**Kick-off: benchtop recirculating chiller**

Laboratories with small lasers, vacuum pumps and analysers need temperature-controlled coolant, and many have no cooling water. We will build a benchtop chiller for them, 2,000 a year.

**Cooling**
- 380 W with coolant at 20 °C and 100 W at 0 °C, in rooms up to 30 °C.
- Set points from 0 to 45 °C, held within 0.2 K at any load.
- Coolant is half water, half ethylene glycol. Store at least 2.3 litres.
- Deliver 3 l/min through a load that drops 0.3 bar. Never exceed 1.2 bar at the outlet.

**Size and handling**
- Cabinet within 280 mm wide, 480 mm high and 560 mm deep. Rigid hose fittings and the mains plug may stand 70 mm further back.
- No more than 34 kg filled. Two people lift it, one at each side.

**Connections, at the rear**
- Supply, return and drain are 1/2 NPT female, delivered ready for quick-connect hose of 6.4 mm bore. Users push hoses home with up to 50 N.
- 120 V, 60 Hz, through an IEC C14 inlet. Running current below 8 A.

**Safety and use**
- Lost flow must stop the cooling, and the unit must shut down before the coolant reaches 70 °C, both without relying on software.
- A 12 mm finger must reach nothing live or turning. Coolant spilled while filling must stay away from the electrics.
- No dew inside the cabinet with coolant at 0 °C in a room at 25 °C and 50 % humidity.
- Users fill, drain and do routine cleaning without tools, and see the level from the front.

**Our shop**
We are a sheet-metal and refrigeration assembly shop. Our brake bends each sheet at an inside radius of one thickness. Hoses are bought with at most one moulded elbow, and any other bend must be a free one.

---

**What the brief works out to**

A filled mass near 30 kg puts 30 × 9.81 / 2 = 147 N on each side, so each handhold is designed for 150 N. With no cooling water, the heat must go into room air.

**1. A compressor makes the cold**

Thermoelectric modules are quiet and simple. At an assumed coefficient of performance of 0.5 they would draw 760 W for 380 W of cooling, and reject 1,140 W. A 260 W hermetic R134a compressor rejects 380 + 260 = 640 W, so the condenser and fan stay small. The refrigerant evaporates in a stainless brazed-plate exchanger of 0.085 m². At an assumed 1,500 W/m²K, 380 W needs a difference of 3 K.

**2. Hot gas, not stop and start, holds the temperature**

The filled reservoir stores about 9.4 kJ/K. At 435 W of cooling, the 0.4 K band is crossed in 0.4 × 9,400 / 435 = 9 s, and a compressor cannot restart that often. It therefore runs on, and a solenoid valve pulses hot gas past the condenser into the evaporator. The valve's 2.5 mm orifice takes nearly all the gas when open. There is no heater, which costs accuracy above room temperature (see the check).

**3. A deck splits the cabinet**

The compressor is 134 mm wide. In a 280 mm cabinet a reservoir could stand beside it on the floor, but it would take the pump's place there, and a magnetic-drive pump does not prime itself, so it has to lie below the coolant. So a deck at 283 mm carries the reservoir, and the pump's axis lies 163 mm below the reservoir's inside floor. The pump has no shaft seal to leak.

The power board stands on the deck and the power supply on the rear panel, both behind the reservoir. The filler stands in a well that is sealed to the top cover, and a tube drains it through the base to the bench.

**4. Air runs from front to rear**

Air enters the grille and filter, crosses the condenser and the fan, passes the compressor, and leaves by rear slots and 102 side louvres that open downwards. The condenser has 57 aluminium fins of 52 × 250 mm. Less the tube holes, that is 57 × 2 × 0.01176 = 1.34 m². Its steel shroud is also the fan plate and the two tube sheets.

**5. Copper tubes fit into each other**

Tubes of 10, 8 and 6 mm have 0.95 mm walls at their sized ends, so each slips into the next with 0.1 mm of play and is brazed over 8 mm. Flare nuts would add leak paths beside a shaking compressor. At a 30 bar test the 10 mm tube sees 3 × 8.1 / (2 × 0.95) = 13 MPa. The compressor stands on rubber, so its discharge and suction lines are looped.

**6. Sheet thickness follows the job**

- Covers are 1 mm steel, powder-coated.
- The chassis is 1.5 mm. Tapped collars 1.3 mm high give M4 screws four turns.
- The drain bracket, pump stand and valve bracket are 3 mm galvanised steel, thick enough to tap directly.

**7. Ports pass their load to flanges**

A port held by a round nut could turn when a fitting is tightened. Each brass port is instead silver-brazed into a 40 mm square flange with four M4 screws. The drain port and the evaporator share a bracket on the base, so the refrigerant circuit can be brazed and tested before the rear panel goes on. A 50 N push on the drain gives 50 × 40.5 N·mm over a 54 × 3 mm section, or 25 MPa.

Reducing bushes and valved quick couplings bring the ports down to 6.4 mm hose.

**8. Handles sit diagonally**

The breaker fills the right rear, and the well's drain tube the left front. One pocket handle goes right front and one left rear. The line between them passes within 15 mm of the cabinet's middle.

**9. Cut-outs work without the controller**

A 60 °C thermostat, a flow switch and a 22 bar pressure switch lie in the relay coils' circuit. The thermostat drops pump and compressor, and the other two drop the compressor.

**Making, at 2,000 a year**

- Chassis and painted panels: turret punch and brake. All sheet is bent at an inside radius of one thickness. The top cover, board bracket and tank straps are laser-cut and bent.
- 3 mm brackets: laser, brake, then tapped in a jig.
- Reservoir: blow-moulded PP with large radii. Its spigots are moulded in PP too, so that they weld to it.
- Bezel, grille, handles, well, cap and strainer: injection moulded, with draft and walls mostly near 2 to 2.5 mm.
- Ports: turned from brass bar.
- Lines: soft copper on a tube bender.
- Flat foam and seals: steel-rule die.
- EPDM hoses: at most one moulded elbow each, and free bends of 63 mm radius. The silicone level tube bends at 13 mm and is to be tested for kinks.
- Bought: compressor, fan, pump, evaporator, accumulator, valves, switches, power supply, couplings, mains parts and the gutter's PVC channel.

**Assembly**

1. Fit studs, feet and clips to the base.
2. Lace and expand the condenser tubes, then add the fan. Screw condenser, accumulator, evaporator on its bracket, and compressor to the base.
3. Braze the lines under nitrogen, leak-test, evacuate and charge. Insulate the cold side.
4. Fit the pump, then the rear panel with its ports.
5. Fit the deck with the power board, then the reservoir, its foam and straps.
6. Lay and clamp the hoses and insulate them. Fit the bezel with the bulkhead, and finish the wiring.
7. Fit sides, top with its gutter, grille, strainer, cap and couplings. Run and calibrate.

**Check against the brief**

- 380 W at 20 °C and 100 W at 0 °C: to be tested in a room at 30 °C. Estimates are 435 W at 20 °C and 115 W at −5 °C.
- 0 to 45 °C within 0.2 K at any load: missed. Above room temperature with a light load the compressor must also stop and start, and about 0.5 K is expected. Elsewhere it is to be tested. A heater in the coolant must make up the missing heat, behind a second relay that the thermostat and the flow switch open even if the pulsing one welds shut; its power has to be worked out within the 8 − 5.9 = 2.1 A left.
- Half glycol: met by the choice of PP, EPDM, silicone, acetal, brass and stainless steel.
- 2.3 litres: met, 2.65 litres with about 0.3 litres of air above.
- 3 l/min at 0.3 bar: to be tested. The narrowest place is the 4.8 mm bore of the hose elbows, at 2.8 m/s.
- 1.2 bar: not shown yet. The pump's 1.0 bar at shut-off, if rated on water, becomes 1.08 bar with cold coolant, and 0.03 bar of head makes 1.11. The pump's maker must state its highest shut-off pressure. If that lifts the sum past 1.2, a relief valve must lead back to the reservoir.
- Cabinet size: met, 254 mm over the louvres, 432 mm high, 521 mm deep over the evaporator's dome nuts, within 280, 480 and 560 mm. Rear fittings: met, 59 of 70 mm at the plug.
- 34 kg filled: to be tested, estimate 30 kg.
- Lifting: to be tested. Taken as a bare shelf, an upper handle wall of 1.9 mm, like the lower one, would see 31 MPa, which is high for ABS, though its ends and back share the load. The upper wall is therefore 3 mm thick, for 31 × (1.9 / 3)² = 12 MPa. Handles are proved at four times the weight, about 50 MPa on the bare shelf and more than the 40 or so that ABS bears, so the upper wall must grow to 4 mm, for 4 × 31 × (1.9 / 4)² = 28 MPa. The test must also show that the barb on the stiffer wall still snaps in.
- 1/2 NPT ports and 6.4 mm hose: met. 50 N push: to be tested. The drain bracket sees 25 MPa, but the 1.5 mm base and rear panel flex too.
- C14 inlet: met. Current: met, 4 + 0.4 + 1.2 + 0.3 = 5.9 A, below 8 A.
- Cut-outs: fitted as asked. The 60 °C trip is to be tested.
- 12 mm finger: met. The widest air slot is 7 mm, and with the grille off the condenser's fins, 3 mm apart, bar the way to the fan.
- Spills: met for what the well catches and drains. A spill over the top cover could run down the rear to the breaker and inlet, and is to be tested. Only 4 mm lie between the cover's edge and the inlet, so a gutter is taped to the cover's rear rim above its screws. It falls 6.5 mm over its length and leads the spill to the corner beside the breaker, past both and past the slots below. The test must show that it doesn't overflow.
- Dew: missed. With 6 mm foam the reservoir's surface stays at about 25 − 25 × 0.125 / 0.292 = 14.3 °C, against a dew point of 13.9 °C. The evaporator runs colder and will sweat, and the drain hose is bare. From the feed tee, where the capillary ends, to the compressor the foam must be thicker, by a sum from the evaporating temperature, and the drain hose needs a sleeve. The pump stand must rise for it, as 6 mm of foam reaches 9 + 6 = 15 mm above the hose's middle and the stand lies at 12 mm. The reservoir's 0.4 K rests on assumed values and is to be tested. Its pad is squeezed to 5 mm, for 25 − 25 × 0.125 / 0.264 = 13.2 °C, so the pad and the foam under the straps must be thicker too.
- Filling, draining and cleaning without tools: met by the screw cap, the valved drain coupling, which one of the hose inserts opens, and the magnetic grille. About 17 ml stays in the pump, and the evaporator and the return hose empty only through the supply and return couplings. Level from the front: met, by a tube behind a window that shows only the upper two fifths of the reservoir. Below the window lie 22 mm of rounded bottom with 0.6 litres and 38 mm with 0.03 litres each, or 1.7 litres. So the 2.3 litres asked for and the full 2.65 both show, and an empty window calls for coolant.

To the buyer: the model that follows still lacks the heater, the added foam with the higher pump stand and the handles' 4 mm wall, and all are needed before it does all you asked. The tests of the handles and of a spill over the top hold up its release, because a dropped chiller or wet mains can injure someone.

design.py (build123d, millimetres) builds the pieces and their assembly, and ends with product, the parts list, where each made piece names the folder of its shop programs. Its other words: bodies: what moves as one, the first standing still; joins: how the copies of a body hold; joints: a tree, each at 0 in the pose drawn; holds_by: the pair that keeps a setting, or hand, or load; order: each copy with the way it comes from, and how far; show: about six seconds of the product at work; comes_out: pulls right out; along: threaded on before the wire is fixed; tube: a soft hose that may be pinched shut; in_place: wound, tied or threaded where it sits; yearly: how many are made in a year; spec: the ratings, loads, sizes and flows of such a product; harnesses: wires and cables with their ends, holds and runs, cut to length; fills: oil, gas, sand, potting or vacuum in a vessel, not drawn. Part 1 of 3:

FILE: design.py
"""Benchtop recirculating chiller: 435 W at 20 C, R134a with hot-gas bypass, 2.65 l, 120 V.

The rear faces -y. Cabinet panels, lines and hoses share the cabinet's origin, on the floor under the middle of the rear.
"""
from math import cos, radians, sqrt, tan

from build123d import *


# Cabinet
HALF_W, LENGTH, FLOOR_Z, TOP_Z = 123, 486, 24, 432
SKIN, FRAME, PLATE = 1, 1.5, 3  # sheet of covers, chassis and brackets, bent at a radius of one thickness
RELIEF, LIP, COLLAR_H = 4, 16, 1.3  # corner relief, stiffening flange, tapped collar (four turns of M4 with the sheet)
M3_CLEAR, M4_CLEAR = 3.4, 4.5
PANEL_PLAY = 0.25  # of the side panels over the chassis, for three coats of powder
BASE_TOP, REAR_IN, FRONT_OUT = FLOOR_Z + FRAME, SKIN + FRAME, LENGTH - SKIN - PANEL_PLAY
FRONT_IN, CHASSIS_X = FRONT_OUT - FRAME, 120.5
BASE_RIM_Z, DECK_Z, DECK_Y, DECK_X = 46, 283, 100, 117
SEAM_Z, SEAM_GAP, RETURN_X, TAB_Z = 410, 1, 105, 396
LOUVRE_L, LOUVRE_W, LOUVRE_H = 85, 12, 4
LOUVRE_FIRST, LOUVRE_PITCH, LOUVRE_COUNT = (87.5, 66.5), (93, 16.6), (3, 17)
HANDLE_L, HANDLE_H, HANDLE_RIM, HANDLE_Z, HANDLE_Y = 97, 36, 2, 361, {1: 398, -1: 84}
HANDLE_HOLE, HANDLE_PLAY, HANDLE_DEPTH, HANDLE_BARB = (92, 31), 0.2, 24, (40, 6, 3)  # barbs: length, upper and lower depth
HANDLE_EXTRA = 1.1  # on the upper wall, which carries the weight
GUTTER, GUTTER_AT, GUTTER_TILT = (156, 10, 8), (38, 422), 2.4  # length, width, height; falls to the corner beside the breaker
SLOT_W, SLOT_PITCH = 4, 8.2
VENTS = [((54, 279), 28, 9), ((20.5, 126), 63, 18)]  # middle, length, count
INLET_AT, INLET_HOLE, INLET_EARS = (59.5, 367), (20, 28), 40  # IEC 60320 C14, screw mounted
BREAKER_AT, BREAKER_HOLE, ROCKER_TILT = (91, 367), (21.5, 44), 12
KNOCKOUT_AT, KNOCKOUT, KNOCKOUT_H = (30, 367), (11, 22), 0.5  # for a D-sub 9, without its ears
KEYHOLE_D, KEYHOLE_SLOT, KEYHOLE_RISE, KEYHOLE_X, KEYHOLE_Z = 17, 11, 9, -64, (124, 197)
KEYHOLES, KEYHOLE_WASHER = [(KEYHOLE_X, z) for z in KEYHOLE_Z], (20, 1.5)
PORTS, DRAIN_AT, DRAIN_HOLE = [(93.5, 170), (93.5, 77)], (-87, 66), 32  # inlet, outlet
FILL_AT, FILL_HOLE = (-19, 315), 115

# Front
BEZEL_Y, BEZEL_D, BEZEL_Z, WALL, DRAFT = 486.5, 21, 341, 2.5, 1
FACE_Y = BEZEL_Y + BEZEL_D
NOTCH_H, NOTCH_D = 38, 13
AIR_AT, AIR_WINDOW, FILTER = (0, 165), (160, 222), (207, 240, 8)
PEG_D, PEG_HOLE, COVER_PEGS, GRILLE_PEGS = 8, 8.3, [(-92, 420), (92, 420)], [(-91, 165), (91, 165)]
MAGNET, MAGNETS = (10, 3), [(-60, 36), (60, 36), (-94, 318), (94, 318)]
DISPLAY_Z, DISPLAY_Y, DISPLAY_BOARD, DISPLAY_HOLES, PCB = 384, 492.5, (104, 64), (94, 54), 1.6
DIGITS_AT, KEYS, LINK_AT, BUZZER_AT, SOUND_HOLE = (0, 14), [(-24, -20), (0, -20), (24, -20)], (36, -4), (-40, -13), 3  # on the board
SIGHT_AT, SIGHT, KEY_D, OVERLAY = (66, 374), (46, 10), 20, (170, 74, 0.25)

# Reservoir
TANK, TANK_R, TANK_WALL, FOAM, PAD_SQUEEZE = (170, 190, 110), 25, 3, 6, 1
TANK_Y, TANK_Z = FILL_AT[1], DECK_Z + FOAM - PAD_SQUEEZE
TANK_TOP = TANK_Z + TANK[2]
NECK_D, NECK_H, NECK_R, NECK_PITCH, NECK_THREAD, SEAL_T, SEAL_SQUEEZE = 48, 21, 3, 3, 12, 2, 0.3
CAP_Z, CAP_OFF = TANK_TOP + NECK_H + SEAL_T - SEAL_SQUEEZE, 4.5 * 360  # the seat of the seal; degrees to unscrew
CAP_D, CAP_LUGS_D, CAP_LUGS, CAP_DOME_D, CAP_SKIRT, CAP_TOP = 63, 72, 8, 51, 15, 9
SPIGOTS, SPIGOT_HOLES, SPIGOT_NECK, TANK_BORE, WELD_LAND = [FILL_AT, (42, 276)], (25, 18), 7, 8.5, 4  # to the pump, from the inlet
DEFLECTOR_H, SOCKET, STRAINER, STRAINER_STEM = 21, (20, 7.5), (34, 40), 134
LEVEL_X, LEVEL_LOW_Z, LEVEL_TOP_Y, LEVEL_Y, LEVEL_D, LEVEL_BARB = 50, 324, 350, 490, 6, 12
STRAP_Y, STRAP_W, STRAP_FOOT_X = (252, 378), 14, 102
WELL_GAP, SPOUT_D, SPOUT_BORE, SPOUT_Z, SPOUT_TIP = 4, 7, 4.5, 5.5, 66  # the well's seal as squeezed, and its drain
OVERFLOW_AT, OVERFLOW_D, OVERFLOW_HOLE = (-101, 410), 10, 16

# Coolant circuit
NPT_HALF = (20.4, 1.814)  # 1/2 NPT, 21.3 at the mouth and cut on its taper, is drawn plain at its small end
NPT_QUARTER, NPT_EIGHTH = (13.7, 1.411), (9.9, 0.941)  # 1/4 and 1/8 NPT, drawn without their taper
PORT_D, PORT_NOSE, PORT_BODY, PORT_THREAD, PORT_DRILL = 28, (26, 8.5), 26, 14, (18.3, 19)
OUTLET_BODY, SENSOR_ROOM, SENSORS = 54, (14, 51), (28, 45)  # the outlet port carries probe and thermostat, so far from its mouth
FLANGE, FLANGE_T, FLANGE_PITCH = 40, 4, 30
MOUTH_Y, DRAIN_BACK, DRAIN_EXTRA = REAR_IN + FLANGE_T - PORT_NOSE[1], 1.5, 7.5  # the drain port has a longer nose
DRAIN_Y = REAR_IN + FLANGE_T + DRAIN_BACK + PLATE  # inner face of the drain bracket
BARB_D, BARB_L, BARB_BORE, HOSE_D, GRIP = 12, 22, 9, 18, 20  # for hose of 12 mm bore
ELBOW_R, HOSE_R = 24, 3.5 * HOSE_D  # centre line of a moulded elbow, and of a free bend
PUMP_AT, PUMP_HEAD, PUMP_OUT, PUMP_FOOT = (73, 125, 128), 147, (-26, 133, 38), (44, 70, 10)
STAND_X, STAND_Y, STAND_Z, STAND_FOOT = (38, 101), 193, 81, 19
DRAIN_TEE, DRAIN_TEE_ARM = (PUMP_AT[0], 331, PUMP_AT[2]), 13
FLOW_Y, FLOW_D, FLOW_L, FLOW_NOSE, DRAIN_LANE = 99, 24, 40, (6, 10, 14), 120
BUSH_H, COUPLING_H, ELBOW_AT, LATCH_AT, ELBOW_TURNS = 8, 21, 14, 18, (4, 28)

# Refrigerant circuit
COMPRESSOR_AT, MOUNT_PITCH, MOUNT_H, MOUNT_SEAT = (-47, 250), (101.6, 165), 18, 11
SUCTION_AT, DISCHARGE_AT, PROCESS_AT, PROCESS_WAY = (-52, 148, 165), (-106, 314, 100), (-80, 166, 165), (-1, -3, 0)
FIN_T, FIN_PITCH, FINS, FIN_SIZE = 0.15, 3, 57, (52, 250)
TUBE_PITCH, TUBES, CONDENSER_AT, TUBE_END = 30, 16, (455, 153.5), 94
ROW_PITCH = TUBE_PITCH * cos(radians(30))
TUBE_AT = [(CONDENSER_AT[0] + (i % 2 - 0.5) * ROW_PITCH, CONDENSER_AT[1] + ((TUBES - 1) / 2 - i) * TUBE_PITCH / 2) for i in range(TUBES)]
SHROUD_X, SHROUD_Y, FAN_Z, FAN_D, FAN_DEPTH, FAN_PITCH = 86, 400, 156, 146, 51, 162
EVAP_AT, EVAP_SIZE, EVAP_DEPTH, EVAP_PITCH, EVAP_STUBS = (KEYHOLE_X, sum(KEYHOLE_Z) / 2), (62, 137), 30, (32, 107), (18, 14)
EVAP_FACE, STUD_L, STUD_SLEEVE = DRAIN_Y + FOAM + EVAP_DEPTH, 25, (8, 5)  # the sleeve sets the squeeze of the keyhole's grommet
(COOLANT_X, FEED_X), (LOW_Z, HIGH_Z) = ((middle - pitch / 2, middle + pitch / 2) for middle, pitch in zip(EVAP_AT, EVAP_PITCH))
ACCUMULATOR_AT, ACCUMULATOR, ACCUMULATOR_Z = (18, 44), (50, 105), 155
ACCUMULATOR_IN, ACCUMULATOR_OUT = ((ACCUMULATOR_AT[0], ACCUMULATOR_AT[1] + side * 13) for side in (1, -1))
WIDE_TUBE, TUBE, FINE_TUBE, TUBE_WALL = 10, 8, 6, 0.95  # each slips into the next larger; the stock has a wall of 1 and sized ends
BRAZE_GAP, LAP, TEE_ARM, TEE_D = 0.1, 8, 15, 10.4
TEE_SEAT = TEE_ARM - LAP
GAS_Z, LIQUID_Z, LOOP_Z, LANE_X = TUBE_AT[0][1], TUBE_AT[-1][1], 224, 110
TEE_1, TEE_2 = (-85, 350, GAS_Z), (FEED_X, EVAP_FACE + EVAP_STUBS[0] + TEE_SEAT, LOW_Z)
VALVE_L, VALVE_BODY, VALVE_ORIFICE = 70, 18, 2.5  # open, the orifice takes nearly all the gas past the condenser
VALVE_X, VALVE_Y = TEE_1[0] - VALVE_BODY / 2, TEE_1[1] - TEE_SEAT - VALVE_L / 2
CAPILLARY_D, CAPILLARY_BORE, CAPILLARY_R, CAPILLARY_PITCH, CAPILLARY_TURNS, CAPILLARY_BEND, CAPILLARY_X = 2, 1, 18, 2.4, 12, 12, -22
DRIER_AT, DRIER_D, DRIER_L, DRIER_PORT = (48, TEE_2[1] + CAPILLARY_TURNS * CAPILLARY_PITCH, LIQUID_Z), 19, 84, (18, 20)
CAPILLARY_IN = [(DRIER_AT[0] - DRIER_L / 2 + LAP, *DRIER_AT[1:]), (CAPILLARY_X, *DRIER_AT[1:])]
CAPILLARY_OUT = [(CAPILLARY_X, TEE_2[1], LIQUID_Z), (*TEE_2[:2], LIQUID_Z), (*TEE_2[:2], LOW_Z - TEE_SEAT)]
LINES = {  # diameter, bend radius, corners; discharge and suction are looped, so that the compressor can move
    "discharge": (FINE_TUBE, 12, [(*DISCHARGE_AT[:2], DISCHARGE_AT[2] - LAP), (*DISCHARGE_AT[:2], LOOP_Z), (DISCHARGE_AT[0], 255, LOOP_Z),
                                  (-28, 255, LOOP_Z), (TEE_1[0], 385, LOOP_Z), (TEE_1[0], 385, GAS_Z), (TEE_1[0], TEE_1[1] + TEE_SEAT, GAS_Z)]),
    "hot gas": (TUBE, 12, [(TUBE_END - LAP, *TUBE_AT[0]), (LANE_X, *TUBE_AT[0]), (LANE_X, *TEE_1[1:]), (TEE_1[0] + TEE_SEAT, *TEE_1[1:])]),
    "liquid": (TUBE, 12, [(TUBE_END - LAP, *TUBE_AT[-1]), (LANE_X, *TUBE_AT[-1]), (LANE_X, *DRIER_AT[1:]),
                          (DRIER_AT[0] + DRIER_L / 2 - LAP, *DRIER_AT[1:])]),
    "bypass": (FINE_TUBE, 12, [(TEE_1[0], VALVE_Y - VALVE_L / 2 + LAP, GAS_Z), (TEE_1[0], 150, GAS_Z), (FEED_X, 98, GAS_Z), (FEED_X, 98, 190),
                               (*TEE_2[:2], 160), (*TEE_2[:2], LOW_Z + TEE_SEAT)]),
    "evaporator": (TUBE, 16, [(FEED_X, EVAP_FACE + EVAP_STUBS[1] - LAP, HIGH_Z), (FEED_X, 92, HIGH_Z), (*ACCUMULATOR_IN, HIGH_Z),
                              (*ACCUMULATOR_IN, ACCUMULATOR_Z - LAP)]),
    "suction": (TUBE, 16, [(*ACCUMULATOR_OUT, ACCUMULATOR_Z - LAP), (*ACCUMULATOR_OUT, 252), (60, 96, 252), (60, 96, 145),
                           (SUCTION_AT[0], 116, SUCTION_AT[2]), (SUCTION_AT[0], SUCTION_AT[1] + LAP, SUCTION_AT[2])]),
}

# Hoses, by their corners. The first corner is the hose's moulded elbow of 90 degrees, the others are free bends
SLACK = BARB_L - GRIP
EVAP_HOSE_Y, TANK_HOSE_Z, TEE_HOSE, HOSE_Z = EVAP_FACE + FOAM, TANK_Z - SPIGOT_NECK - SLACK, DRAIN_TEE_ARM + SLACK, 234
OUT_X, OUT_Y, OUT_Z = (a + b for a, b in zip(PUMP_AT, PUMP_OUT))
(PORT_X, INLET_Z), (_, OUTLET_Z), (DRAIN_X, DRAIN_Z) = *PORTS, DRAIN_AT
FLOW_FROM, FLOW_TO = Vector(COOLANT_X, FLOW_Y, LOW_Z), Vector(PORT_X, FLOW_Y, OUTLET_Z)
FLOW_AT, FLOW_END = (FLOW_FROM + FLOW_TO) / 2, (FLOW_TO - FLOW_FROM).normalized() * (FLOW_L / 2 + SLACK)
HOSES = {
    "Tank hose": [(*SPIGOTS[0], TANK_HOSE_Z), (*SPIGOTS[0], HOSE_Z), (*DRAIN_TEE[:2], HOSE_Z), (*DRAIN_TEE[:2], DRAIN_TEE[2] + TEE_HOSE)],
    "Pump hose": [(PUMP_AT[0], y, PUMP_AT[2]) for y in (DRAIN_TEE[1] - TEE_HOSE, PUMP_AT[1] + PUMP_HEAD + SLACK)],
    "Pressure hose": [(OUT_X, OUT_Y, OUT_Z + SLACK), (OUT_X, OUT_Y, HIGH_Z), (OUT_X, 180, HIGH_Z), (COOLANT_X, 120, HIGH_Z),
                      (COOLANT_X, EVAP_HOSE_Y, HIGH_Z)],
    "Cold hose": [(COOLANT_X, EVAP_HOSE_Y, LOW_Z), FLOW_FROM, FLOW_AT - FLOW_END],
    "Outlet hose": [FLOW_AT + FLOW_END, FLOW_TO, (PORT_X, MOUTH_Y + OUTLET_BODY + SLACK, OUTLET_Z)],
    "Return hose": [(*SPIGOTS[1], TANK_HOSE_Z), (*SPIGOTS[1], HOSE_Z), (102, 245, HOSE_Z), (102, 150, HOSE_Z), (PORT_X, 72, INLET_Z),
                    (PORT_X, MOUTH_Y + PORT_BODY + SLACK, INLET_Z)],
    "Drain hose": [(*DRAIN_TEE[:2], DRAIN_TEE[2] - TEE_HOSE), (*DRAIN_TEE[:2], DRAIN_Z), (DRAIN_TEE[0], DRAIN_LANE, DRAIN_Z),
                   (DRAIN_X, DRAIN_LANE, DRAIN_Z), (DRAIN_X, MOUTH_Y + DRAIN_BACK + PORT_BODY + SLACK, DRAIN_Z)],
}
LEVEL_TUBE = [(LEVEL_X, LEVEL_TOP_Y, TANK_TOP + 3), (LEVEL_X, LEVEL_TOP_Y, 425),
              *[(SIGHT_AT[0], y, z) for y, z in [(455, 425), (LEVEL_Y, 394), (LEVEL_Y, 358), (460, 330)]],
              (LEVEL_X, 432, LEVEL_LOW_Z), (LEVEL_X, TANK_Y + TANK[1] / 2 + 3, LEVEL_LOW_Z)]
OVERFLOW = [*[(x, TANK_Y, TANK_TOP + SPOUT_Z) for x in (FILL_AT[0] - SPOUT_TIP + 10, -110)], (*OVERFLOW_AT, 325), (*OVERFLOW_AT, FLOOR_Z - 6)]
# The process hoses run on to the load
PROCESS_HOSES = [[(78, -54, 108), (36, -88, 62), (2, -140, 22), (-11, -180, 8), (-22, -240, 5)],
                 [(73, -53, 41), (63, -76, 28), (56, -109, 17), (47, -140, 9), (24, -220, 5)]]

# Electrics
BRACKET_X, BRACKET_TOP, BRACKET_END, STANDOFF_H = -95, 400, 208, 10
POWER_AT, POWER_BOARD, POWER_HOLES = (115, 350), (140, 90), (130, 80)
SUPPLY_AT, SUPPLY_HOLES, SUPPLY_PLATE, PLATE_STANDOFF = (53, 296), (65, 42), (82, 58), (7.1, 8)
SUPPLY, SUPPLY_SCREWS, TERMINAL_PITCH = (78, 51, 28), [(-27.5, 0), (27.5, 0)], 7.62
EARTH_AT = [(70, 125), *[(52 - 18 * i, 176) for i in range(4)]]  # a stud each for inlet, supply, compressor, fan and pump
GROMMETS, GROMMET_HOLE = [(15, 122), (-15, 195)], 20

CLIPS = {  # pipe clips on the base: diameter, width, places with the screw toward their x
    "Line clip": (TUBE, 10, [Location((LANE_X, 280, LIQUID_Z), 180)]),
    "Drier clip": (DRIER_D, 12, [Location(DRIER_AT, 90)]),
    "Coil clip": (2 * CAPILLARY_R + CAPILLARY_D, 25, [Location((CAPILLARY_X, (TEE_2[1] + DRIER_AT[1]) / 2, LIQUID_Z + CAPILLARY_R), 180)]),
    "Hose clip": (HOSE_D, 10, [Location((DRAIN_TEE[0], 265, DRAIN_Z), 180), Location((-15, DRAIN_LANE, DRAIN_Z), 90)]),
}
CLIP_TAB = (10, 2)  # from pipe to screw, thickness


def grid(middle, pitch):
    return [(middle[0] + i * pitch[0] / 2, middle[1] + j * pitch[1] / 2) for i in (-1, 1) for j in (-1, 1)]


def both(x, *others):
    return [(side * x, v) for side in (1, -1) for v in others]


# Screw places: (x, z) on walls, (x, y) on floors
TOP_SCREWS, SIDE_SCREWS, FRONT_SCREWS, BASE_SCREWS = both(90, 409), both(112, 122, 341), both(112, 122, 270), both(97, 39)
BRACKET_SCREWS = [(-84, 317), (-84, 381)]
PORT_SCREWS = [p for at in PORTS for p in grid(at, (FLANGE_PITCH, FLANGE_PITCH))]
DRAIN_SCREWS = grid(DRAIN_AT, (FLANGE_PITCH, FLANGE_PITCH))
INLET_SCREWS = [(INLET_AT[0], INLET_AT[1] + side * INLET_EARS / 2) for side in (-1, 1)]
DECK_SCREWS, SHROUD_SCREWS, BEZEL_SCREWS, FEET = both(70, 294), both(72, 389), both(92, 352, 396), both(96, 60, 450)
PUMP_SCREWS, DRAIN_FOOT_SCREWS = grid((PUMP_AT[0], STAND_Y), (30, 50)), [(-99, 26), (-55, 26)]
STAND_SCREWS = [(x - 12, STAND_Y + side * 25) for x in STAND_X for side in (-1, 1)]
VALVE_SCREWS, VALVE_DECK_SCREWS = both(6, 0), [(VALVE_X - 13, VALVE_Y + side * 8) for side in (-1, 1)]
BRACKET_FOOT_SCREWS = [(-106, 115), (-106, 188)]
CLIP_SCREWS = [tuple((place * Pos(d / 2 + CLIP_TAB[0], 0)).position)[:2] for d, _, places in CLIPS.values() for place in places]
FAN_SCREWS = [(0, FAN_Z + side * FAN_PITCH / 2) for side in (-1, 1)]
MOUNTS = grid(COMPRESSOR_AT, MOUNT_PITCH)
FOOT_WEB = 4

RIGHT, LEFT, FRONT, REAR, UP, DOWN = (1, 0, 0), (-1, 0, 0), (0, 1, 0), (0, -1, 0), (0, 0, 1), (0, 0, -1)
ON_FLOOR = (Align.CENTER, Align.CENTER, Align.MIN)
CUT = Mode.SUBTRACT
TIE_H, UNDER_DECK = 4.5, DECK_Z - FRAME
TIES = {  # mounts for cable ties: place, way out of the sheet, way of the wires
    "loads": ((-18, 122, DECK_Z), UP, RIGHT), "fan": ((-5, 235, UNDER_DECK), DOWN, FRONT), "sensors": ((-45, 195, DECK_Z), UP, RIGHT),
    "link 1": ((-TANK[0] / 2 - FOAM - SKIN, STRAP_Y[0], 380), LEFT, FRONT), "link 2": ((-TANK[0] / 2 - FOAM - SKIN, STRAP_Y[1], 380), LEFT, FRONT),
    "mains": ((42, 110, DECK_Z), UP, RIGHT), "probe": ((-45, REAR_IN, 320), FRONT, UP),
    "board": ((BRACKET_X + FRAME, BRACKET_END - 11, 345), RIGHT, UP), "fan 2": ((-34, 278, UNDER_DECK), DOWN, FRONT),
    "rear": ((-5, REAR_IN, 235), FRONT, RIGHT), "outlet": ((63, REAR_IN, 170), FRONT, UP),
    "valve": ((-45, 243, UNDER_DECK), DOWN, FRONT), "earth": ((52, 135, DECK_Z), UP, FRONT),
}


# ---------------------------------------------------------------- planes and shared features
def wall(y):
    """Sketch plane in x and z that looks to the rear."""
    return Plane.XZ.offset(-y)


def floor(z):
    return Plane.XY.offset(z)


def flank(x):
    """Sketch plane in y and z that looks to the right."""
    return Plane.YZ.offset(x)


def aim(at, way, across=None):
    return Plane(at, x_dir=across, z_dir=way).location


def rounds(plane, points, d, depth, mode=Mode.ADD, taper=0):
    """Round bosses or holes from a plane."""
    pin = revolved([(0, 0), (d / 2, 0), (d / 2 - abs(depth) * tan(radians(taper)), depth), (0, depth)])
    add([plane.location * Pos(at) * pin for at in points], mode=mode)


def pad(plane, at, size, depth, mode=Mode.ADD, radius=0, taper=0):
    """A rectangular pad or window from a plane."""
    with BuildPart(mode=Mode.PRIVATE) as block:
        with BuildSketch():
            RectangleRounded(*size, radius) if radius else Rectangle(*size)
        extrude(amount=depth)
        if taper:
            draft(block.faces().filter_by(Axis.Z, reverse=True), Plane.XY, taper if depth > 0 else -taper)
    add(plane.location * Pos(at) * block.part, mode=mode)


def collars(face, points, side=1, thread=4):
    """Tapped collars that stand on a face of chassis sheet, on that side of its plane."""
    rounds(face, points, thread + FRAME, side * COLLAR_H)
    rounds(face.offset(side * COLLAR_H), points, thread, -side * (COLLAR_H + FRAME), CUT)


def folded(plane, corners, t, width, radius=None):
    """Sheet bent along a middle line through the corners."""
    with BuildPart(mode=Mode.PRIVATE) as strip:
        with BuildSketch(plane):
            with BuildLine():
                FilletPolyline(*corners, radius=(radius or t) + t / 2)
            trace(line_width=t)
        extrude(amount=width, dir=plane.z_dir)
    add(strip.part)


def turned(outline, place=Location(), mode=Mode.ADD):
    """An outline of (radius, z), revolved."""
    with BuildPart(mode=Mode.PRIVATE) as body:
        with BuildSketch(Plane.XZ):
            Polygon(*outline, align=None)
        revolve(axis=Axis.Z)
    add(place * body.part, mode=mode)


def revolved(outline):
    with BuildPart() as piece:
        turned(outline)
    return piece.part


def ring(d, bore, height):
    return revolved([(bore / 2, 0), (d / 2, 0), (d / 2, height), (bore / 2, height)])


def barb(root, length=BARB_L, d=BARB_D):
    """Outline of a beaded hose tail, from its root to its tip."""
    r, tip = d / 2, root + length
    return [(r, root), (r, tip - 6), (r + 0.5, tip - 4), (r + 0.5, tip - 3), (r - 0.3, tip)]


def tail(place):
    turned([(0, 0), *barb(0), (0, BARB_L)], place)


def pipe(path, d, bore):
    with BuildPart() as piece:
        with BuildSketch(Plane(path @ 0, z_dir=path % 0)):
            Circle(d / 2)
            Circle(bore / 2, mode=CUT)
        sweep(path=path)
    return piece.part


def route(corners, radius):
    with BuildLine() as path:
        FilletPolyline(*corners, radius=radius) if len(corners) > 2 else Line(*corners)
    return path.wire()


def tapped(blank, points, z):
    """A bracket with M4 holes through the flange whose underside is at z."""
    with BuildPart() as bracket:
        add(blank)
        rounds(floor(z), points, 4, PLATE, CUT)
    return bracket.part


# ---------------------------------------------------------------- chassis and covers
def make_base():
    """Pan with four rims"""
    z, rear, front = FLOOR_Z + FRAME / 2, REAR_IN + FRAME / 2, FRONT_IN - FRAME / 2
    x = CHASSIS_X - RELIEF
    with BuildPart() as base:
        folded(flank(-x), [(rear, BASE_RIM_Z), (rear, z), (front, z), (front, BASE_RIM_Z)], FRAME, 2 * x)
        folded(wall(FRONT_IN - LIP), [(-CHASSIS_X, BASE_RIM_Z), (-CHASSIS_X, z), (CHASSIS_X, z), (CHASSIS_X, BASE_RIM_Z)],
               FRAME, FRONT_IN - REAR_IN - 2 * LIP)
        collars(floor(BASE_TOP), FEET)
        collars(floor(FLOOR_Z), CLIP_SCREWS, -1)
        collars(wall(REAR_IN + FRAME), BASE_SCREWS, -1)
        collars(wall(FRONT_IN - FRAME), BASE_SCREWS)
        rounds(floor(FLOOR_Z), SHROUD_SCREWS + DRAIN_FOOT_SCREWS + STAND_SCREWS, M4_CLEAR, FRAME, CUT)
        rounds(floor(FLOOR_Z), MOUNTS, 6, FRAME, CUT)  # self-clinching studs M6
        rounds(floor(FLOOR_Z), [ACCUMULATOR_AT], 6.6, FRAME, CUT)
        rounds(floor(FLOOR_Z), [OVERFLOW_AT], OVERFLOW_HOLE, FRAME, CUT)
    return base.part


def end_wall(y, inward, top):
    """An upright of the chassis, with a lip down each side."""
    folded(floor(FLOOR_Z), [(-CHASSIS_X, y + inward * LIP), (-CHASSIS_X, y), (CHASSIS_X, y), (CHASSIS_X, y + inward * LIP)], FRAME, TAB_Z - FLOOR_Z)
    pad(wall(y + FRAME / 2), (0, (TAB_Z + top) / 2), (2 * (CHASSIS_X - RELIEF), top - TAB_Z), FRAME)


def rear_blank():
    face = wall(REAR_IN)
    with BuildPart() as panel:
        end_wall(REAR_IN - FRAME / 2, 1, TOP_Z - 3)
        with BuildSketch(face):
            for middle, length, count in VENTS:
                with Locations(middle), GridLocations(0, SLOT_PITCH, 1, count):
                    SlotOverall(length, SLOT_W)
            with Locations(*KEYHOLES):
                Circle(KEYHOLE_D / 2)
                with Locations((0, KEYHOLE_RISE / 2)):
                    SlotCenterToCenter(KEYHOLE_RISE, KEYHOLE_SLOT, rotation=90)
        extrude(amount=FRAME, mode=CUT)
        pad(face, INLET_AT, INLET_HOLE, FRAME, CUT)
        pad(face, BREAKER_AT, BREAKER_HOLE, FRAME, CUT)
        rounds(face, PORTS, PORT_NOSE[0] + 1, FRAME, CUT)
        rounds(face, [DRAIN_AT], DRAIN_HOLE, FRAME, CUT)
        rounds(face, BASE_SCREWS + BRACKET_SCREWS + PORT_SCREWS + grid(SUPPLY_AT, SUPPLY_HOLES), M4_CLEAR, FRAME, CUT)
        collars(face, TOP_SCREWS + SIDE_SCREWS, -1)
        collars(face, INLET_SCREWS, -1, 3)
    return panel.part


def make_rear_panel():
    blank = rear_blank()
    with BuildPart() as panel:
        add(blank)
        pad(wall(SKIN), KNOCKOUT_AT, KNOCKOUT, KNOCKOUT_H)
        pad(wall(REAR_IN), KNOCKOUT_AT, KNOCKOUT, KNOCKOUT_H, CUT)
    return panel.part


def make_bulkhead():
    """Front upright, with the window for the condenser's air"""
    face = wall(FRONT_OUT)
    with BuildPart() as panel:
        end_wall(FRONT_OUT - FRAME / 2, -1, SEAM_Z - 3)
        pad(face, AIR_AT, AIR_WINDOW, FRAME, CUT)
        pad(face, (-LINK_AT[0], DISPLAY_Z + LINK_AT[1]), (34, 26), FRAME, CUT)
        pad(face, (SIGHT_AT[0], SEAM_Z), (SIGHT[1], 2 * (SEAM_Z - BEZEL_Z)), FRAME, CUT)  # guides the level tube to its window
        rounds(face, BASE_SCREWS + DECK_SCREWS + BEZEL_SCREWS, M4_CLEAR, FRAME, CUT)
        rounds(face, GRILLE_PEGS, PEG_HOLE, FRAME, CUT)
        collars(wall(FRONT_IN), FRONT_SCREWS)
    return panel.part


def make_deck():
    """Shelf for reservoir and electrics"""
    z, front, under = DECK_Z - FRAME / 2, FRONT_IN - FRAME / 2, floor(DECK_Z - FRAME)
    with BuildPart() as deck:
        folded(flank(RELIEF - DECK_X), [(DECK_Y, z), (front, z), (front, z + 20)], FRAME, 2 * (DECK_X - RELIEF))
        folded(wall(FRONT_IN - LIP), [(-DECK_X, z + LIP), (-DECK_X, z), (DECK_X, z), (DECK_X, z + LIP)], FRAME, FRONT_IN - LIP - DECK_Y)
        rounds(under, SPIGOTS, HOSE_D + 2 * FOAM + 2, FRAME, CUT)
        rounds(under, [OVERFLOW_AT], OVERFLOW_HOLE, FRAME, CUT)
        rounds(under, GROMMETS, GROMMET_HOLE, FRAME, CUT)
        rounds(under, SHROUD_SCREWS + VALVE_DECK_SCREWS, M4_CLEAR, FRAME, CUT)
        rounds(under, EARTH_AT, 4, FRAME, CUT)  # self-clinching studs M4
        collars(under, both(STRAP_FOOT_X, *STRAP_Y) + BRACKET_FOOT_SCREWS, -1)
        collars(wall(FRONT_IN - FRAME), DECK_SCREWS)
    return deck.part


def make_board_bracket():
    """Carries the power board, and ties the deck to the rear panel"""
    x, y, z = BRACKET_X + FRAME / 2, REAR_IN + FRAME / 2, DECK_Z + FRAME / 2
    with BuildPart() as bracket:
        folded(floor(DECK_Z + 8), [(x + 19, y), (x, y), (x, BRACKET_END)], FRAME, BRACKET_TOP - DECK_Z - 8)
        folded(wall(BRACKET_END), [(x - 19, z), (x, z), (x, z + LIP)], FRAME, BRACKET_END - DECK_Y)
        rounds(floor(DECK_Z), BRACKET_FOOT_SCREWS, M4_CLEAR, FRAME, CUT)
        rounds(flank(BRACKET_X), grid(POWER_AT, POWER_HOLES), 4.2, FRAME, CUT)  # self-clinching standoffs M3
        collars(wall(REAR_IN + FRAME), BRACKET_SCREWS, -1)
    return bracket.part


def drain_bracket_blank():
    y, z = DRAIN_Y - PLATE / 2, BASE_TOP + PLATE / 2
    with BuildPart() as bracket:
        folded(flank(DRAIN_X - 21), [(y, KEYHOLE_Z[1] + 12), (y, z), (42, z)], PLATE, 62)
        rounds(wall(DRAIN_Y), [DRAIN_AT], PORT_D + 1, PLATE, CUT)
        rounds(wall(DRAIN_Y), DRAIN_SCREWS, M4_CLEAR, PLATE, CUT)
        rounds(wall(DRAIN_Y), KEYHOLES, 6.6, PLATE, CUT)
    return bracket.part


def make_drain_bracket():
    """Stands on the base, and holds the drain port and the evaporator behind their holes"""
    return tapped(drain_bracket_blank(), DRAIN_FOOT_SCREWS, BASE_TOP)


def pump_stand_blank():
    (left, right), low, high = STAND_X, BASE_TOP + PLATE / 2, STAND_Z - PLATE / 2
    with BuildPart() as stand:
        folded(wall(STAND_Y + PUMP_FOOT[1] / 2),
               [(left - STAND_FOOT, low), (left, low), (left, high), (right, high), (right, low), (right - STAND_FOOT, low)], PLATE, PUMP_FOOT[1])
        rounds(floor(STAND_Z), PUMP_SCREWS, M4_CLEAR, -PLATE, CUT)
    return stand.part


def make_pump_stand():
    """Holds the pump above the drain"""
    return tapped(pump_stand_blank(), STAND_SCREWS, BASE_TOP)


def valve_bracket_blank():
    x, z = VALVE_X - PLATE / 2, UNDER_DECK - PLATE / 2
    with BuildPart() as bracket:
        folded(wall(VALVE_Y + 15), [(x, GAS_Z - 8), (x, z), (x - 18, z)], PLATE, 30)
        rounds(flank(VALVE_X), [(VALVE_Y + y, GAS_Z) for y, _ in VALVE_SCREWS], M4_CLEAR, -PLATE, CUT)
    return bracket.part


def make_valve_bracket():
    """Hangs the solenoid valve, and with it the discharge tee, under the deck"""
    return tapped(valve_bracket_blank(), VALVE_DECK_SCREWS, UNDER_DECK - PLATE)


def make_supply_plate():
    """Stands the power supply off the rear panel's vents"""
    with BuildPart() as plate:
        pad(Plane.XY, (0, 0), SUPPLY_PLATE, FRAME, radius=4)
        rounds(Plane.XY, grid((0, 0), SUPPLY_HOLES), PLATE_STANDOFF[0], FRAME, CUT)  # self-clinching standoffs M4
        rounds(Plane.XY, SUPPLY_SCREWS, M3_CLEAR, FRAME, CUT)
    return plate.part


def side_blank(side):
    """A side panel before its louvres; side is 1 on the right and -1 on the left."""
    x, edge, top = side * (HALF_W - SKIN / 2), side * RETURN_X, SEAM_Z - SEAM_GAP - SKIN / 2
    with BuildPart() as panel:
        folded(floor(FLOOR_Z), [(edge, SKIN / 2), (x, SKIN / 2), (x, LENGTH - SKIN / 2), (edge, LENGTH - SKIN / 2)], SKIN, top - 1.5 * SKIN - FLOOR_Z)
        folded(wall(LENGTH - 3), [(x, top - LIP), (x, top), (x - side * 10, top)], SKIN, LENGTH - 6)
        pad(flank(x - SKIN / 2), (HANDLE_Y[side], HANDLE_Z), HANDLE_HOLE, SKIN, CUT)
        rounds(wall(SKIN), SIDE_SCREWS, M4_CLEAR, SKIN, CUT)
        rounds(wall(LENGTH), FRONT_SCREWS, M4_CLEAR, SKIN, CUT)
        rounds(wall(SKIN), PORTS, 28, SKIN, CUT)  # scallops round the ports and their screws
        rounds(wall(SKIN), PORT_SCREWS, 11, SKIN, CUT)
        rounds(wall(SKIN), [DRAIN_AT], 40, SKIN, CUT)
    return panel.part


def louvre():
    """A hood that opens toward -y, with flat slopes"""
    a, b = LOUVRE_L / 2, LOUVRE_W / 2
    with BuildPart() as solid:
        with BuildSketch(Plane.YZ):
            Polygon((-b, -SKIN), (b, -SKIN), (b, 0), (-b, LOUVRE_H), align=None)
        extrude(amount=a, both=True)
        with BuildSketch(Plane.XZ):
            Polygon((-a, -SKIN), (a, -SKIN), (a, 0), (a - LOUVRE_H, LOUVRE_H), (LOUVRE_H - a, LOUVRE_H), (-a, 0), align=None)
        extrude(amount=b, both=True, mode=Mode.INTERSECT)
        add(Pos(0, 0, -SKIN) * solid.part, mode=CUT)
    return solid.part


def make_side_panel(side):
    blank, hood = side_blank(side), louvre()
    places = [aim((side * HALF_W, LOUVRE_FIRST[0] + i * LOUVRE_PITCH[0], LOUVRE_FIRST[1] + j * LOUVRE_PITCH[1]), (side, 0, 0), (0, side, 0))
              for i in range(LOUVRE_COUNT[0]) for j in range(LOUVRE_COUNT[1])]
    with BuildPart() as panel:
        add(blank)
        with Locations(*places):
            Box(LOUVRE_L, LOUVRE_W, 4 * SKIN, mode=CUT)
            add(hood)
    return panel.part


def make_top_cover():
    x, z, rear, front, corner = HALF_W - SKIN / 2, TOP_Z - SKIN / 2, SKIN / 2, LENGTH - SKIN / 2, 2 * SKIN
    rim = TOP_Z - corner - SEAM_Z
    with BuildPart() as cover:
        folded(wall(LENGTH - corner), [(-x, SEAM_Z), (-x, z), (x, z), (x, SEAM_Z)], SKIN, LENGTH - 2 * corner)
        folded(flank(corner - HALF_W), [(rear, SEAM_Z), (rear, z), (front, z), (front, SEAM_Z)], SKIN, 2 * (HALF_W - corner))
        for inner in (-HALF_W, HALF_W - SKIN):  # the side rims run on to close the corners
            pad(flank(inner), (LENGTH / 2, SEAM_Z + rim / 2), (LENGTH - 2.6, rim), SKIN)
        for y in (SKIN, LENGTH):
            pad(wall(y), (0, SEAM_Z + rim / 2), (2 * HALF_W, rim), SKIN)
        pad(wall(SKIN), (0, SEAM_Z), (2 * (RETURN_X - SEAM_GAP), 2 * (SEAM_Z - TAB_Z)), SKIN, radius=5)
        rounds(wall(SKIN), TOP_SCREWS, M4_CLEAR, SKIN, CUT)
        rounds(wall(LENGTH), COVER_PEGS, PEG_HOLE, SKIN, CUT)
        rounds(floor(TOP_Z - SKIN), [FILL_AT], FILL_HOLE, SKIN, CUT)
    return cover.part


def handle_outside():
    """The handle before its pocket; z points out of the panel and y up."""
    a, b = (v / 2 - HANDLE_PLAY for v in HANDLE_HOLE)
    length, upper, lower = HANDLE_BARB
    with BuildPart() as handle:
        pad(Plane.XY, (0, 0), (2 * a, 2 * b), -HANDLE_DEPTH, taper=DRAFT)
        with BuildSketch(Plane.YZ):
            Polygon((-b, -lower), (-b, -HANDLE_DEPTH), (b - 8, -HANDLE_DEPTH), align=None)
        extrude(amount=a, both=True, mode=CUT)
        pad(Plane.XY, (0, 0), (HANDLE_L, HANDLE_H), HANDLE_RIM, radius=1.5, taper=10)
        with BuildSketch(Plane.YZ):  # barbs in the middle of the long walls, which give
            Polygon((b - 1, -1.3), (b - 1, -upper), (b - 0.2, -upper), (b + 0.9, -1.9), (b + 0.9, -1.3), align=None)
            Polygon((1 - b, -1.3), (-b - 0.8, -1.3), (-b - 0.8, -1.6), (0.2 - b, -lower), (1 - b, -lower), align=None)
        extrude(amount=length / 2, both=True)
    return handle.part


def make_handle():
    outside, (length, height) = handle_outside(), (v - 4.2 for v in HANDLE_HOLE)
    with BuildPart() as pocket:
        pad(floor(HANDLE_RIM), (0, -HANDLE_EXTRA / 2), (length, height - HANDLE_EXTRA), -HANDLE_DEPTH, taper=DRAFT)
        with BuildSketch(Plane.YZ):
            Polygon((-height / 2, -2), (-height / 2, -HANDLE_DEPTH), (height / 2 - 4.5, -HANDLE_DEPTH), align=None)
        extrude(amount=length, both=True, mode=CUT)
    with BuildPart() as handle:
        add(outside)
        add(pocket.part, mode=CUT)
    return handle.part


# ---------------------------------------------------------------- front
def front_outside(low, high, inset=0):
    """The solid that a front moulding fills; with an inset, its hollow."""
    with BuildPart() as solid:
        pad(wall(BEZEL_Y), (0, (low + high) / 2), (2 * (HALF_W - inset), high - low - 2 * inset), inset - BEZEL_D,
            radius=4.5 - inset, taper=DRAFT)
        fillet(solid.edges().group_by(Axis.Y)[-1], 3.5 - inset)
    return solid.part


BEZEL_SPAN, GRILLE_SPAN = (BEZEL_Z + 0.25, TOP_Z), (FLOOR_Z, BEZEL_Z - 0.25)


def bosses(points, end_y, d, bore):
    """Cored bosses on the back of the front wall."""
    height = FACE_Y - WALL - end_y
    rounds(wall(FACE_Y - WALL), points, d, height, taper=DRAFT / 2)
    rounds(wall(end_y), points, bore, -height, CUT, taper=DRAFT / 2)


def make_bezel():
    outside, hollow = front_outside(*BEZEL_SPAN), front_outside(*BEZEL_SPAN, WALL)
    with BuildPart() as bezel:
        add(outside)
        add(hollow, mode=CUT)
        with BuildSketch(wall(FACE_Y)):  # windows for digits, keys and level
            with Locations((0, DISPLAY_Z)):
                with Locations(DIGITS_AT):
                    RectangleRounded(54, 22, 2)
                with Locations(*KEYS):
                    Circle(KEY_D / 2)
            with Locations(SIGHT_AT):
                SlotOverall(*SIGHT, rotation=90)
        extrude(amount=WALL, mode=CUT)
        rounds(wall(FACE_Y), [(-BUZZER_AT[0], DISPLAY_Z + BUZZER_AT[1])], SOUND_HOLE, WALL, CUT)
        bosses(BEZEL_SCREWS, FRONT_OUT, 7.4, 2.8)
        bosses(grid((0, DISPLAY_Z), DISPLAY_HOLES), DISPLAY_Y + PCB, 6.2, 2.3)
        bosses(COVER_PEGS, FRONT_OUT - 4, PEG_D, 4.6)
    return bezel.part


def make_grille():
    outside, hollow = front_outside(*GRILLE_SPAN), front_outside(*GRILLE_SPAN, WALL)
    with BuildPart() as grille:
        add(outside)
        add(hollow, mode=CUT)
        with BuildSketch(flank(-HALF_W), flank(HALF_W - 6)):  # finger notches
            with BuildLine():
                Polyline((BEZEL_Y + NOTCH_D, BEZEL_Z), (BEZEL_Y, BEZEL_Z), (BEZEL_Y, BEZEL_Z - NOTCH_H))
                RadiusArc((BEZEL_Y, BEZEL_Z - NOTCH_H), (BEZEL_Y + NOTCH_D, BEZEL_Z), -65)
            make_face()
        extrude(amount=6, dir=RIGHT, mode=CUT)
        with BuildSketch(wall(FACE_Y)), Locations(AIR_AT), GridLocations(86, 11, 2, 20):
            SlotOverall(76, 7)
        extrude(amount=WALL, mode=CUT)
        for x in (-83, 0, 83):  # ribs press the filter to the bulkhead
            pad(wall(FACE_Y - WALL), (x, AIR_AT[1]), (1.5, FILTER[1]), FACE_Y - WALL - FRONT_OUT - FILTER[2] + 0.5, taper=DRAFT / 2)
        bosses(GRILLE_PEGS, FRONT_OUT - 4, PEG_D, 4.6)
        bosses(MAGNETS, FRONT_OUT, MAGNET[0] + 3, MAGNET[0] - 1)
        rounds(wall(FRONT_OUT), MAGNETS, MAGNET[0] + 0.25, -MAGNET[1], CUT)
    return grille.part


def make_air_filter():
    """Open-cell foam, hung on the grille's pegs"""
    with BuildPart() as mat:
        pad(Plane.XY, (0, 0), FILTER[:2], FILTER[2], radius=5)
        rounds(Plane.XY, [(x, z - AIR_AT[1]) for x, z in GRILLE_PEGS], PEG_D, FILTER[2], CUT)
    return mat.part


def make_overlay():
    """Clear film over digits, keys and level window"""
    with BuildPart() as film:
        pad(Plane.XY, (0, 0), OVERLAY[:2], OVERLAY[2], radius=5)
        rounds(Plane.XY, [BUZZER_AT], SOUND_HOLE, OVERLAY[2], CUT)
    return film.part


def make_board(size, holes):
    with BuildPart() as board:
        pad(Plane.XY, (0, 0), size, PCB)
        rounds(Plane.XY, grid((0, 0), holes), 3.2, PCB, CUT)
    return board.part


# ---------------------------------------------------------------- reservoir
def tank_outside(inset=0, neck=NECK_H):
    with BuildPart() as solid:
        with Locations((0, 0, TANK[2] / 2)):
            Box(*(v - 2 * inset for v in TANK))
        fillet(solid.edges(), TANK_R - inset)
        rounds(floor(TANK[2] - inset), [(FILL_AT[0], 0)], NECK_D - 2 * inset, neck + inset)
        fillet(solid.edges().filter_by(GeomType.CIRCLE).sort_by_distance((FILL_AT[0], 0, TANK[2] - inset))[0], NECK_R + inset)
    return solid.part


TANK_HOLES = [*[((x, y - TANK_Y, 0), DOWN, d) for (x, y), d in zip(SPIGOTS, SPIGOT_HOLES)],  # place, way out, diameter
              ((LEVEL_X, LEVEL_TOP_Y - TANK_Y, TANK[2]), UP, LEVEL_D), ((LEVEL_X, TANK[1] / 2, LEVEL_LOW_Z - TANK_Z), FRONT, LEVEL_D),
              ((FILL_AT[0], NECK_D / 2, TANK[2] + 7), FRONT, 1.5)]  # breather, which overflows into the drained well


def make_reservoir():
    """Holds 2.65 l with air above it"""
    outside, hollow = tank_outside(), tank_outside(TANK_WALL)
    with BuildPart() as tank:
        add(outside)
        add(hollow, mode=CUT)
        for at, way, d in TANK_HOLES:
            rounds(Plane(at, z_dir=way), [(0, 0)], d, -2 * TANK_WALL, CUT)
    return tank.part


def flanged(hole):
    """Outline of a spigot's root, whose flange is hot-plate welded to the reservoir."""
    r = hole / 2
    return [(r, 0.1 - TANK_WALL), (r, 0), (r + WELD_LAND, 0.15), (r + WELD_LAND, 1.8)]


def cored(bore, narrow, wide):
    """Outline of a moulded bore, from its narrow end to its wide one."""
    return [(bore / 2, narrow), (bore / 2 + abs(wide - narrow) * tan(radians(DRAFT / 2)), wide)]


SPIGOT_TIP, SOCKET_END = SPIGOT_NECK + BARB_L, SOCKET[1] - TANK_WALL
# Outside from root to tip, and inside from tip to root
TANK_SPIGOT = ([*flanged(SPIGOT_HOLES[0]), (SPIGOT_HOLES[0] / 2, 2), (SPIGOT_HOLES[0] / 2, SPIGOT_NECK - 0.3), *barb(SPIGOT_NECK)],
               [*cored(TANK_BORE, SPIGOT_TIP, SPIGOT_NECK), (BARB_D / 2, SOCKET_END), (SOCKET[0] / 2, SOCKET_END), (SOCKET[0] / 2, -TANK_WALL)])
LEVEL_SPIGOT = ([*flanged(LEVEL_D), *barb(2, LEVEL_BARB, LEVEL_D)], cored(3, 2 + LEVEL_BARB, -TANK_WALL))
RETURN_BORE = cored(TANK_BORE, -1, SPIGOT_TIP)


def make_spigot(outside, inside):
    return revolved(outside + inside)


def make_return_spigot():
    """A plate on two legs turns the returning jet aside, along the reservoir's floor"""
    r = SPIGOT_HOLES[1] / 2 - 0.2
    with BuildPart() as spigot:
        turned([(0, -DEFLECTOR_H - 0.4), (r, -DEFLECTOR_H), *flanged(SPIGOT_HOLES[1]), *barb(2, SPIGOT_TIP - 2), *RETURN_BORE[::-1], (0, -1)])
        for side in (-1, 1):
            pad(Plane.YZ, (0, 0.6 - DEFLECTOR_H / 2), (12, DEFLECTOR_H - 3), side * 10, CUT, radius=1, taper=-DRAFT)
    return spigot.part


STRAINER_BORE = cored(SOCKET[0] - 4, 2.5, 0.5 - SOCKET[1])


def make_strainer():
    """Spool for the mesh, whose roof stops a vortex. The cap keeps it in the pump's spigot, and it lifts out through the neck"""
    r, height, plug = STRAINER[0] / 2, STRAINER[1], SOCKET[0] / 2 + 0.04
    with BuildPart() as spool:
        turned([*STRAINER_BORE, (plug - 0.5, STRAINER_BORE[1][1]), (plug, 2 - SOCKET[1]), (plug, 0), (r, 0.4), (r, 2)])
        turned([(0, height - 0.6), (r, height), (r, height + 1), (r + 1.5, height + 1.1), (r + 1.5, height + 2.1), (0, height + 2.7)])
        with BuildSketch(Plane.YZ):
            with Locations(*both(r - 4.5, height / 2 + 1)):
                Rectangle(7, height - 1)
            with Locations((0, STRAINER_STEM)):
                Rectangle(10, STRAINER_STEM - height - 1, align=(Align.CENTER, Align.MAX))
                RectangleRounded(22, 16, 5, align=(Align.CENTER, Align.MAX))
        extrude(amount=1.5, both=True)
    return spool.part


WELL_H = TOP_Z - SKIN - WELL_GAP - TANK_TOP
WELL_FOOT, WELL_MOUTH, WELL_RIM = 53, 55.5, 66  # outer radii
SPOUT = aim((-SPOUT_TIP, 0, SPOUT_Z), RIGHT)
SPOUT_PIN = [(0, 0), (0, 22), *cored(SPOUT_BORE - 0.4, 22, 0)]

def well_outside(inset=0):
    """The fill well as a solid; with an inset, its hollow."""
    under = WELL_H - WALL + inset
    with BuildPart() as solid:
        with BuildSketch(Plane.XZ) as section:
            Polygon((0, inset), (WELL_FOOT - inset, inset), (WELL_MOUTH - inset, under), (WELL_RIM, under), (WELL_RIM, under + WALL),
                    (0, under + WALL), align=None)
            fillet(section.vertices().sort_by_distance((WELL_FOOT - inset, inset))[0], 6.5 - inset)
            fillet(section.vertices().sort_by_distance((WELL_MOUTH - inset, under))[0], 0.5 + inset)
        revolve(axis=Axis.Z)
        if not inset:
            turned([(0, 0), *cored(SPOUT_D - 0.1, 0, 18), (0, 18)], SPOUT)
    return solid.part


def make_fill_well():
    outside, hollow = well_outside(), well_outside(WALL)
    with BuildPart() as well:
        add(outside)
        add(hollow, mode=CUT)
        rounds(Plane.XY, [(0, 0)], NECK_D + 2 * NECK_R, WALL, CUT)
        turned(SPOUT_PIN, SPOUT, CUT)
    return well.part


def make_well_seal():
    return ring(2 * WELL_RIM, FILL_HOLE + 1, FOAM)


def cap_outside(inset=0):
    """The cap as a solid, about the seat of its seal; with an inset, its hollow."""
    r, dome = CAP_D / 2 - inset, CAP_DOME_D / 2
    with BuildPart() as lug:
        pad(floor(-CAP_SKIRT), (0, 0), (10.6, 12 - 2 * inset), 22, radius=3 - inset, taper=DRAFT)
    with BuildPart() as solid:
        rounds(floor(-CAP_SKIRT), [(0, 0)], 2 * r + 0.6, 30, taper=DRAFT)
        with PolarLocations(CAP_LUGS_D / 2 - inset - 5, CAP_LUGS):
            add(lug.part)
        with BuildSketch(Plane.XZ):
            with BuildLine():
                Polyline((0, CAP_TOP - inset), (0, -CAP_SKIRT), (38, -CAP_SKIRT), (38, 0.5 - inset), (30, 4.5 - inset), (dome, 4.5 - inset))
                TangentArc((0, CAP_TOP - inset), (dome, 4.5 - inset), tangent=(1, 0))
            make_face()
        revolve(axis=Axis.Z, mode=Mode.INTERSECT)
        if not inset:
            for radius in (dome + 1.2, dome + 3.4):  # two beads round the dome
                turned([(radius - 0.8, 4.5), (radius + 0.8, 4.5), (radius + 0.4, 5.1), (radius - 0.4, 5.1)])
    return solid.part


def make_cap():
    outside, hollow, r = cap_outside(), cap_outside(2), NECK_D / 2
    with BuildPart() as cap:
        add(outside)
        add(hollow, mode=CUT)
        turned([(r, -CAP_SKIRT), (r + 3, -CAP_SKIRT), (r + 3.2, 3.5), (r - 2.7, 4.5), (r - 2.6, 0), (r, 0)])  # thread and seat
    return cap.part


def make_cap_seal():
    return ring(NECK_D + 0.4, NECK_D - 10, SEAL_T)


def make_tank_strap():
    """Holds the reservoir down on its pad"""
    x, foot, top = TANK[0] / 2 + FOAM + SKIN / 2, STRAP_FOOT_X + 7, TANK_TOP + FOAM - PAD_SQUEEZE - DECK_Z + SKIN / 2
    with BuildPart() as strap:
        folded(wall(STRAP_W / 2), [(-foot, SKIN / 2), (-x, SKIN / 2), (-x, top), (x, top), (x, SKIN / 2), (foot, SKIN / 2)], SKIN, STRAP_W)
        rounds(Plane.XY, both(STRAP_FOOT_X, 0), M4_CLEAR, SKIN, CUT)
    return strap.part


def make_tank_pad():
    """Insulates the reservoir's floor"""
    with BuildPart() as mat:
        pad(Plane.XY, (0, 0), (TANK[0] - 36, TANK[1] - 36), FOAM, radius=8)
        for (x, y, _), _, d in TANK_HOLES[:2]:
            rounds(Plane.XY, [(x, y)], d + 2 * WELD_LAND, FOAM, CUT)
    return mat.part


def make_roof_foam():
    """Insulates the reservoir's roof, and opens at the well's spout"""
    with BuildPart() as mat:
        pad(Plane.XY, (0, 0), [v + 2 * FOAM for v in TANK[:2]], FOAM, radius=TANK_R + FOAM)
        rounds(Plane.XY, [(FILL_AT[0], 0)], 2 * WELL_FOOT + 1, FOAM, CUT)
        rounds(Plane.XY, [(LEVEL_X, LEVEL_TOP_Y - TANK_Y)], LEVEL_D + 2 * WELD_LAND, FOAM, CUT)
        pad(Plane.XY, (-TANK[0] / 2, 0), (40, OVERFLOW_D + 2), FOAM, CUT)
    return mat.part


def make_tank_jacket():
    """Foam band round the reservoir, whose ends meet at the level spigot"""
    x, y = (TANK[0] + FOAM) / 2, (TANK[1] + FOAM) / 2
    with BuildPart() as jacket:
        folded(Plane.XY, [(LEVEL_X - 0.5, y), (-x, y), (-x, -y), (x, -y), (x, y), (LEVEL_X + 0.5, y)], FOAM, TANK_TOP - DECK_Z, TANK_R)
        pad(wall(y + FOAM), (LEVEL_X, LEVEL_LOW_Z - DECK_Z), [LEVEL_D + 2 * WELD_LAND] * 2, 2 * FOAM, CUT)
    return jacket.part


# ---------------------------------------------------------------- ports
def port_outline(extra=0, body=PORT_BODY):
    r, nose, body = PORT_NOSE[0] / 2, PORT_NOSE[1] + extra, body + extra
    return [(r - 0.5, 0), (r, 0.5), (r, nose), (PORT_D / 2, nose), (PORT_D / 2, body - 1), (PORT_D / 2 - 1, body), *barb(body)]


def make_port(extra=0, body=PORT_BODY):
    """1/2 NPT female to hose tail."""
    with BuildPart() as port:
        turned([(BARB_BORE / 2, 0), *port_outline(extra, body), (BARB_BORE / 2, body + extra + BARB_L)])
        rounds(Plane.XY, [(0, 0)], *PORT_DRILL, CUT)
        rounds(Plane.XY, [(0, 0)], NPT_HALF[0], PORT_THREAD, CUT)
    return port.part


def make_outlet_port():
    blank = make_port(body=OUTLET_BODY)
    with BuildPart() as port:
        add(blank)
        rounds(Plane.XY, [(0, 0)], *SENSOR_ROOM, CUT)
        rounds(Plane.XZ, [(0, z) for z in SENSORS], NPT_EIGHTH[0], PORT_D, CUT)
    return port.part


def flange_blank():
    with BuildPart() as flange:
        pad(Plane.XY, (0, 0), (FLANGE, FLANGE), FLANGE_T, radius=4)
        rounds(Plane.XY, [(0, 0)], PORT_NOSE[0] + BRAZE_GAP, FLANGE_T, CUT)
    return flange.part


def make_port_flange():
    """Brazed on the port's nose"""
    blank = flange_blank()
    with BuildPart() as flange:
        add(blank)
        rounds(Plane.XY, grid((0, 0), (FLANGE_PITCH, FLANGE_PITCH)), 4, FLANGE_T, CUT)
    return flange.part
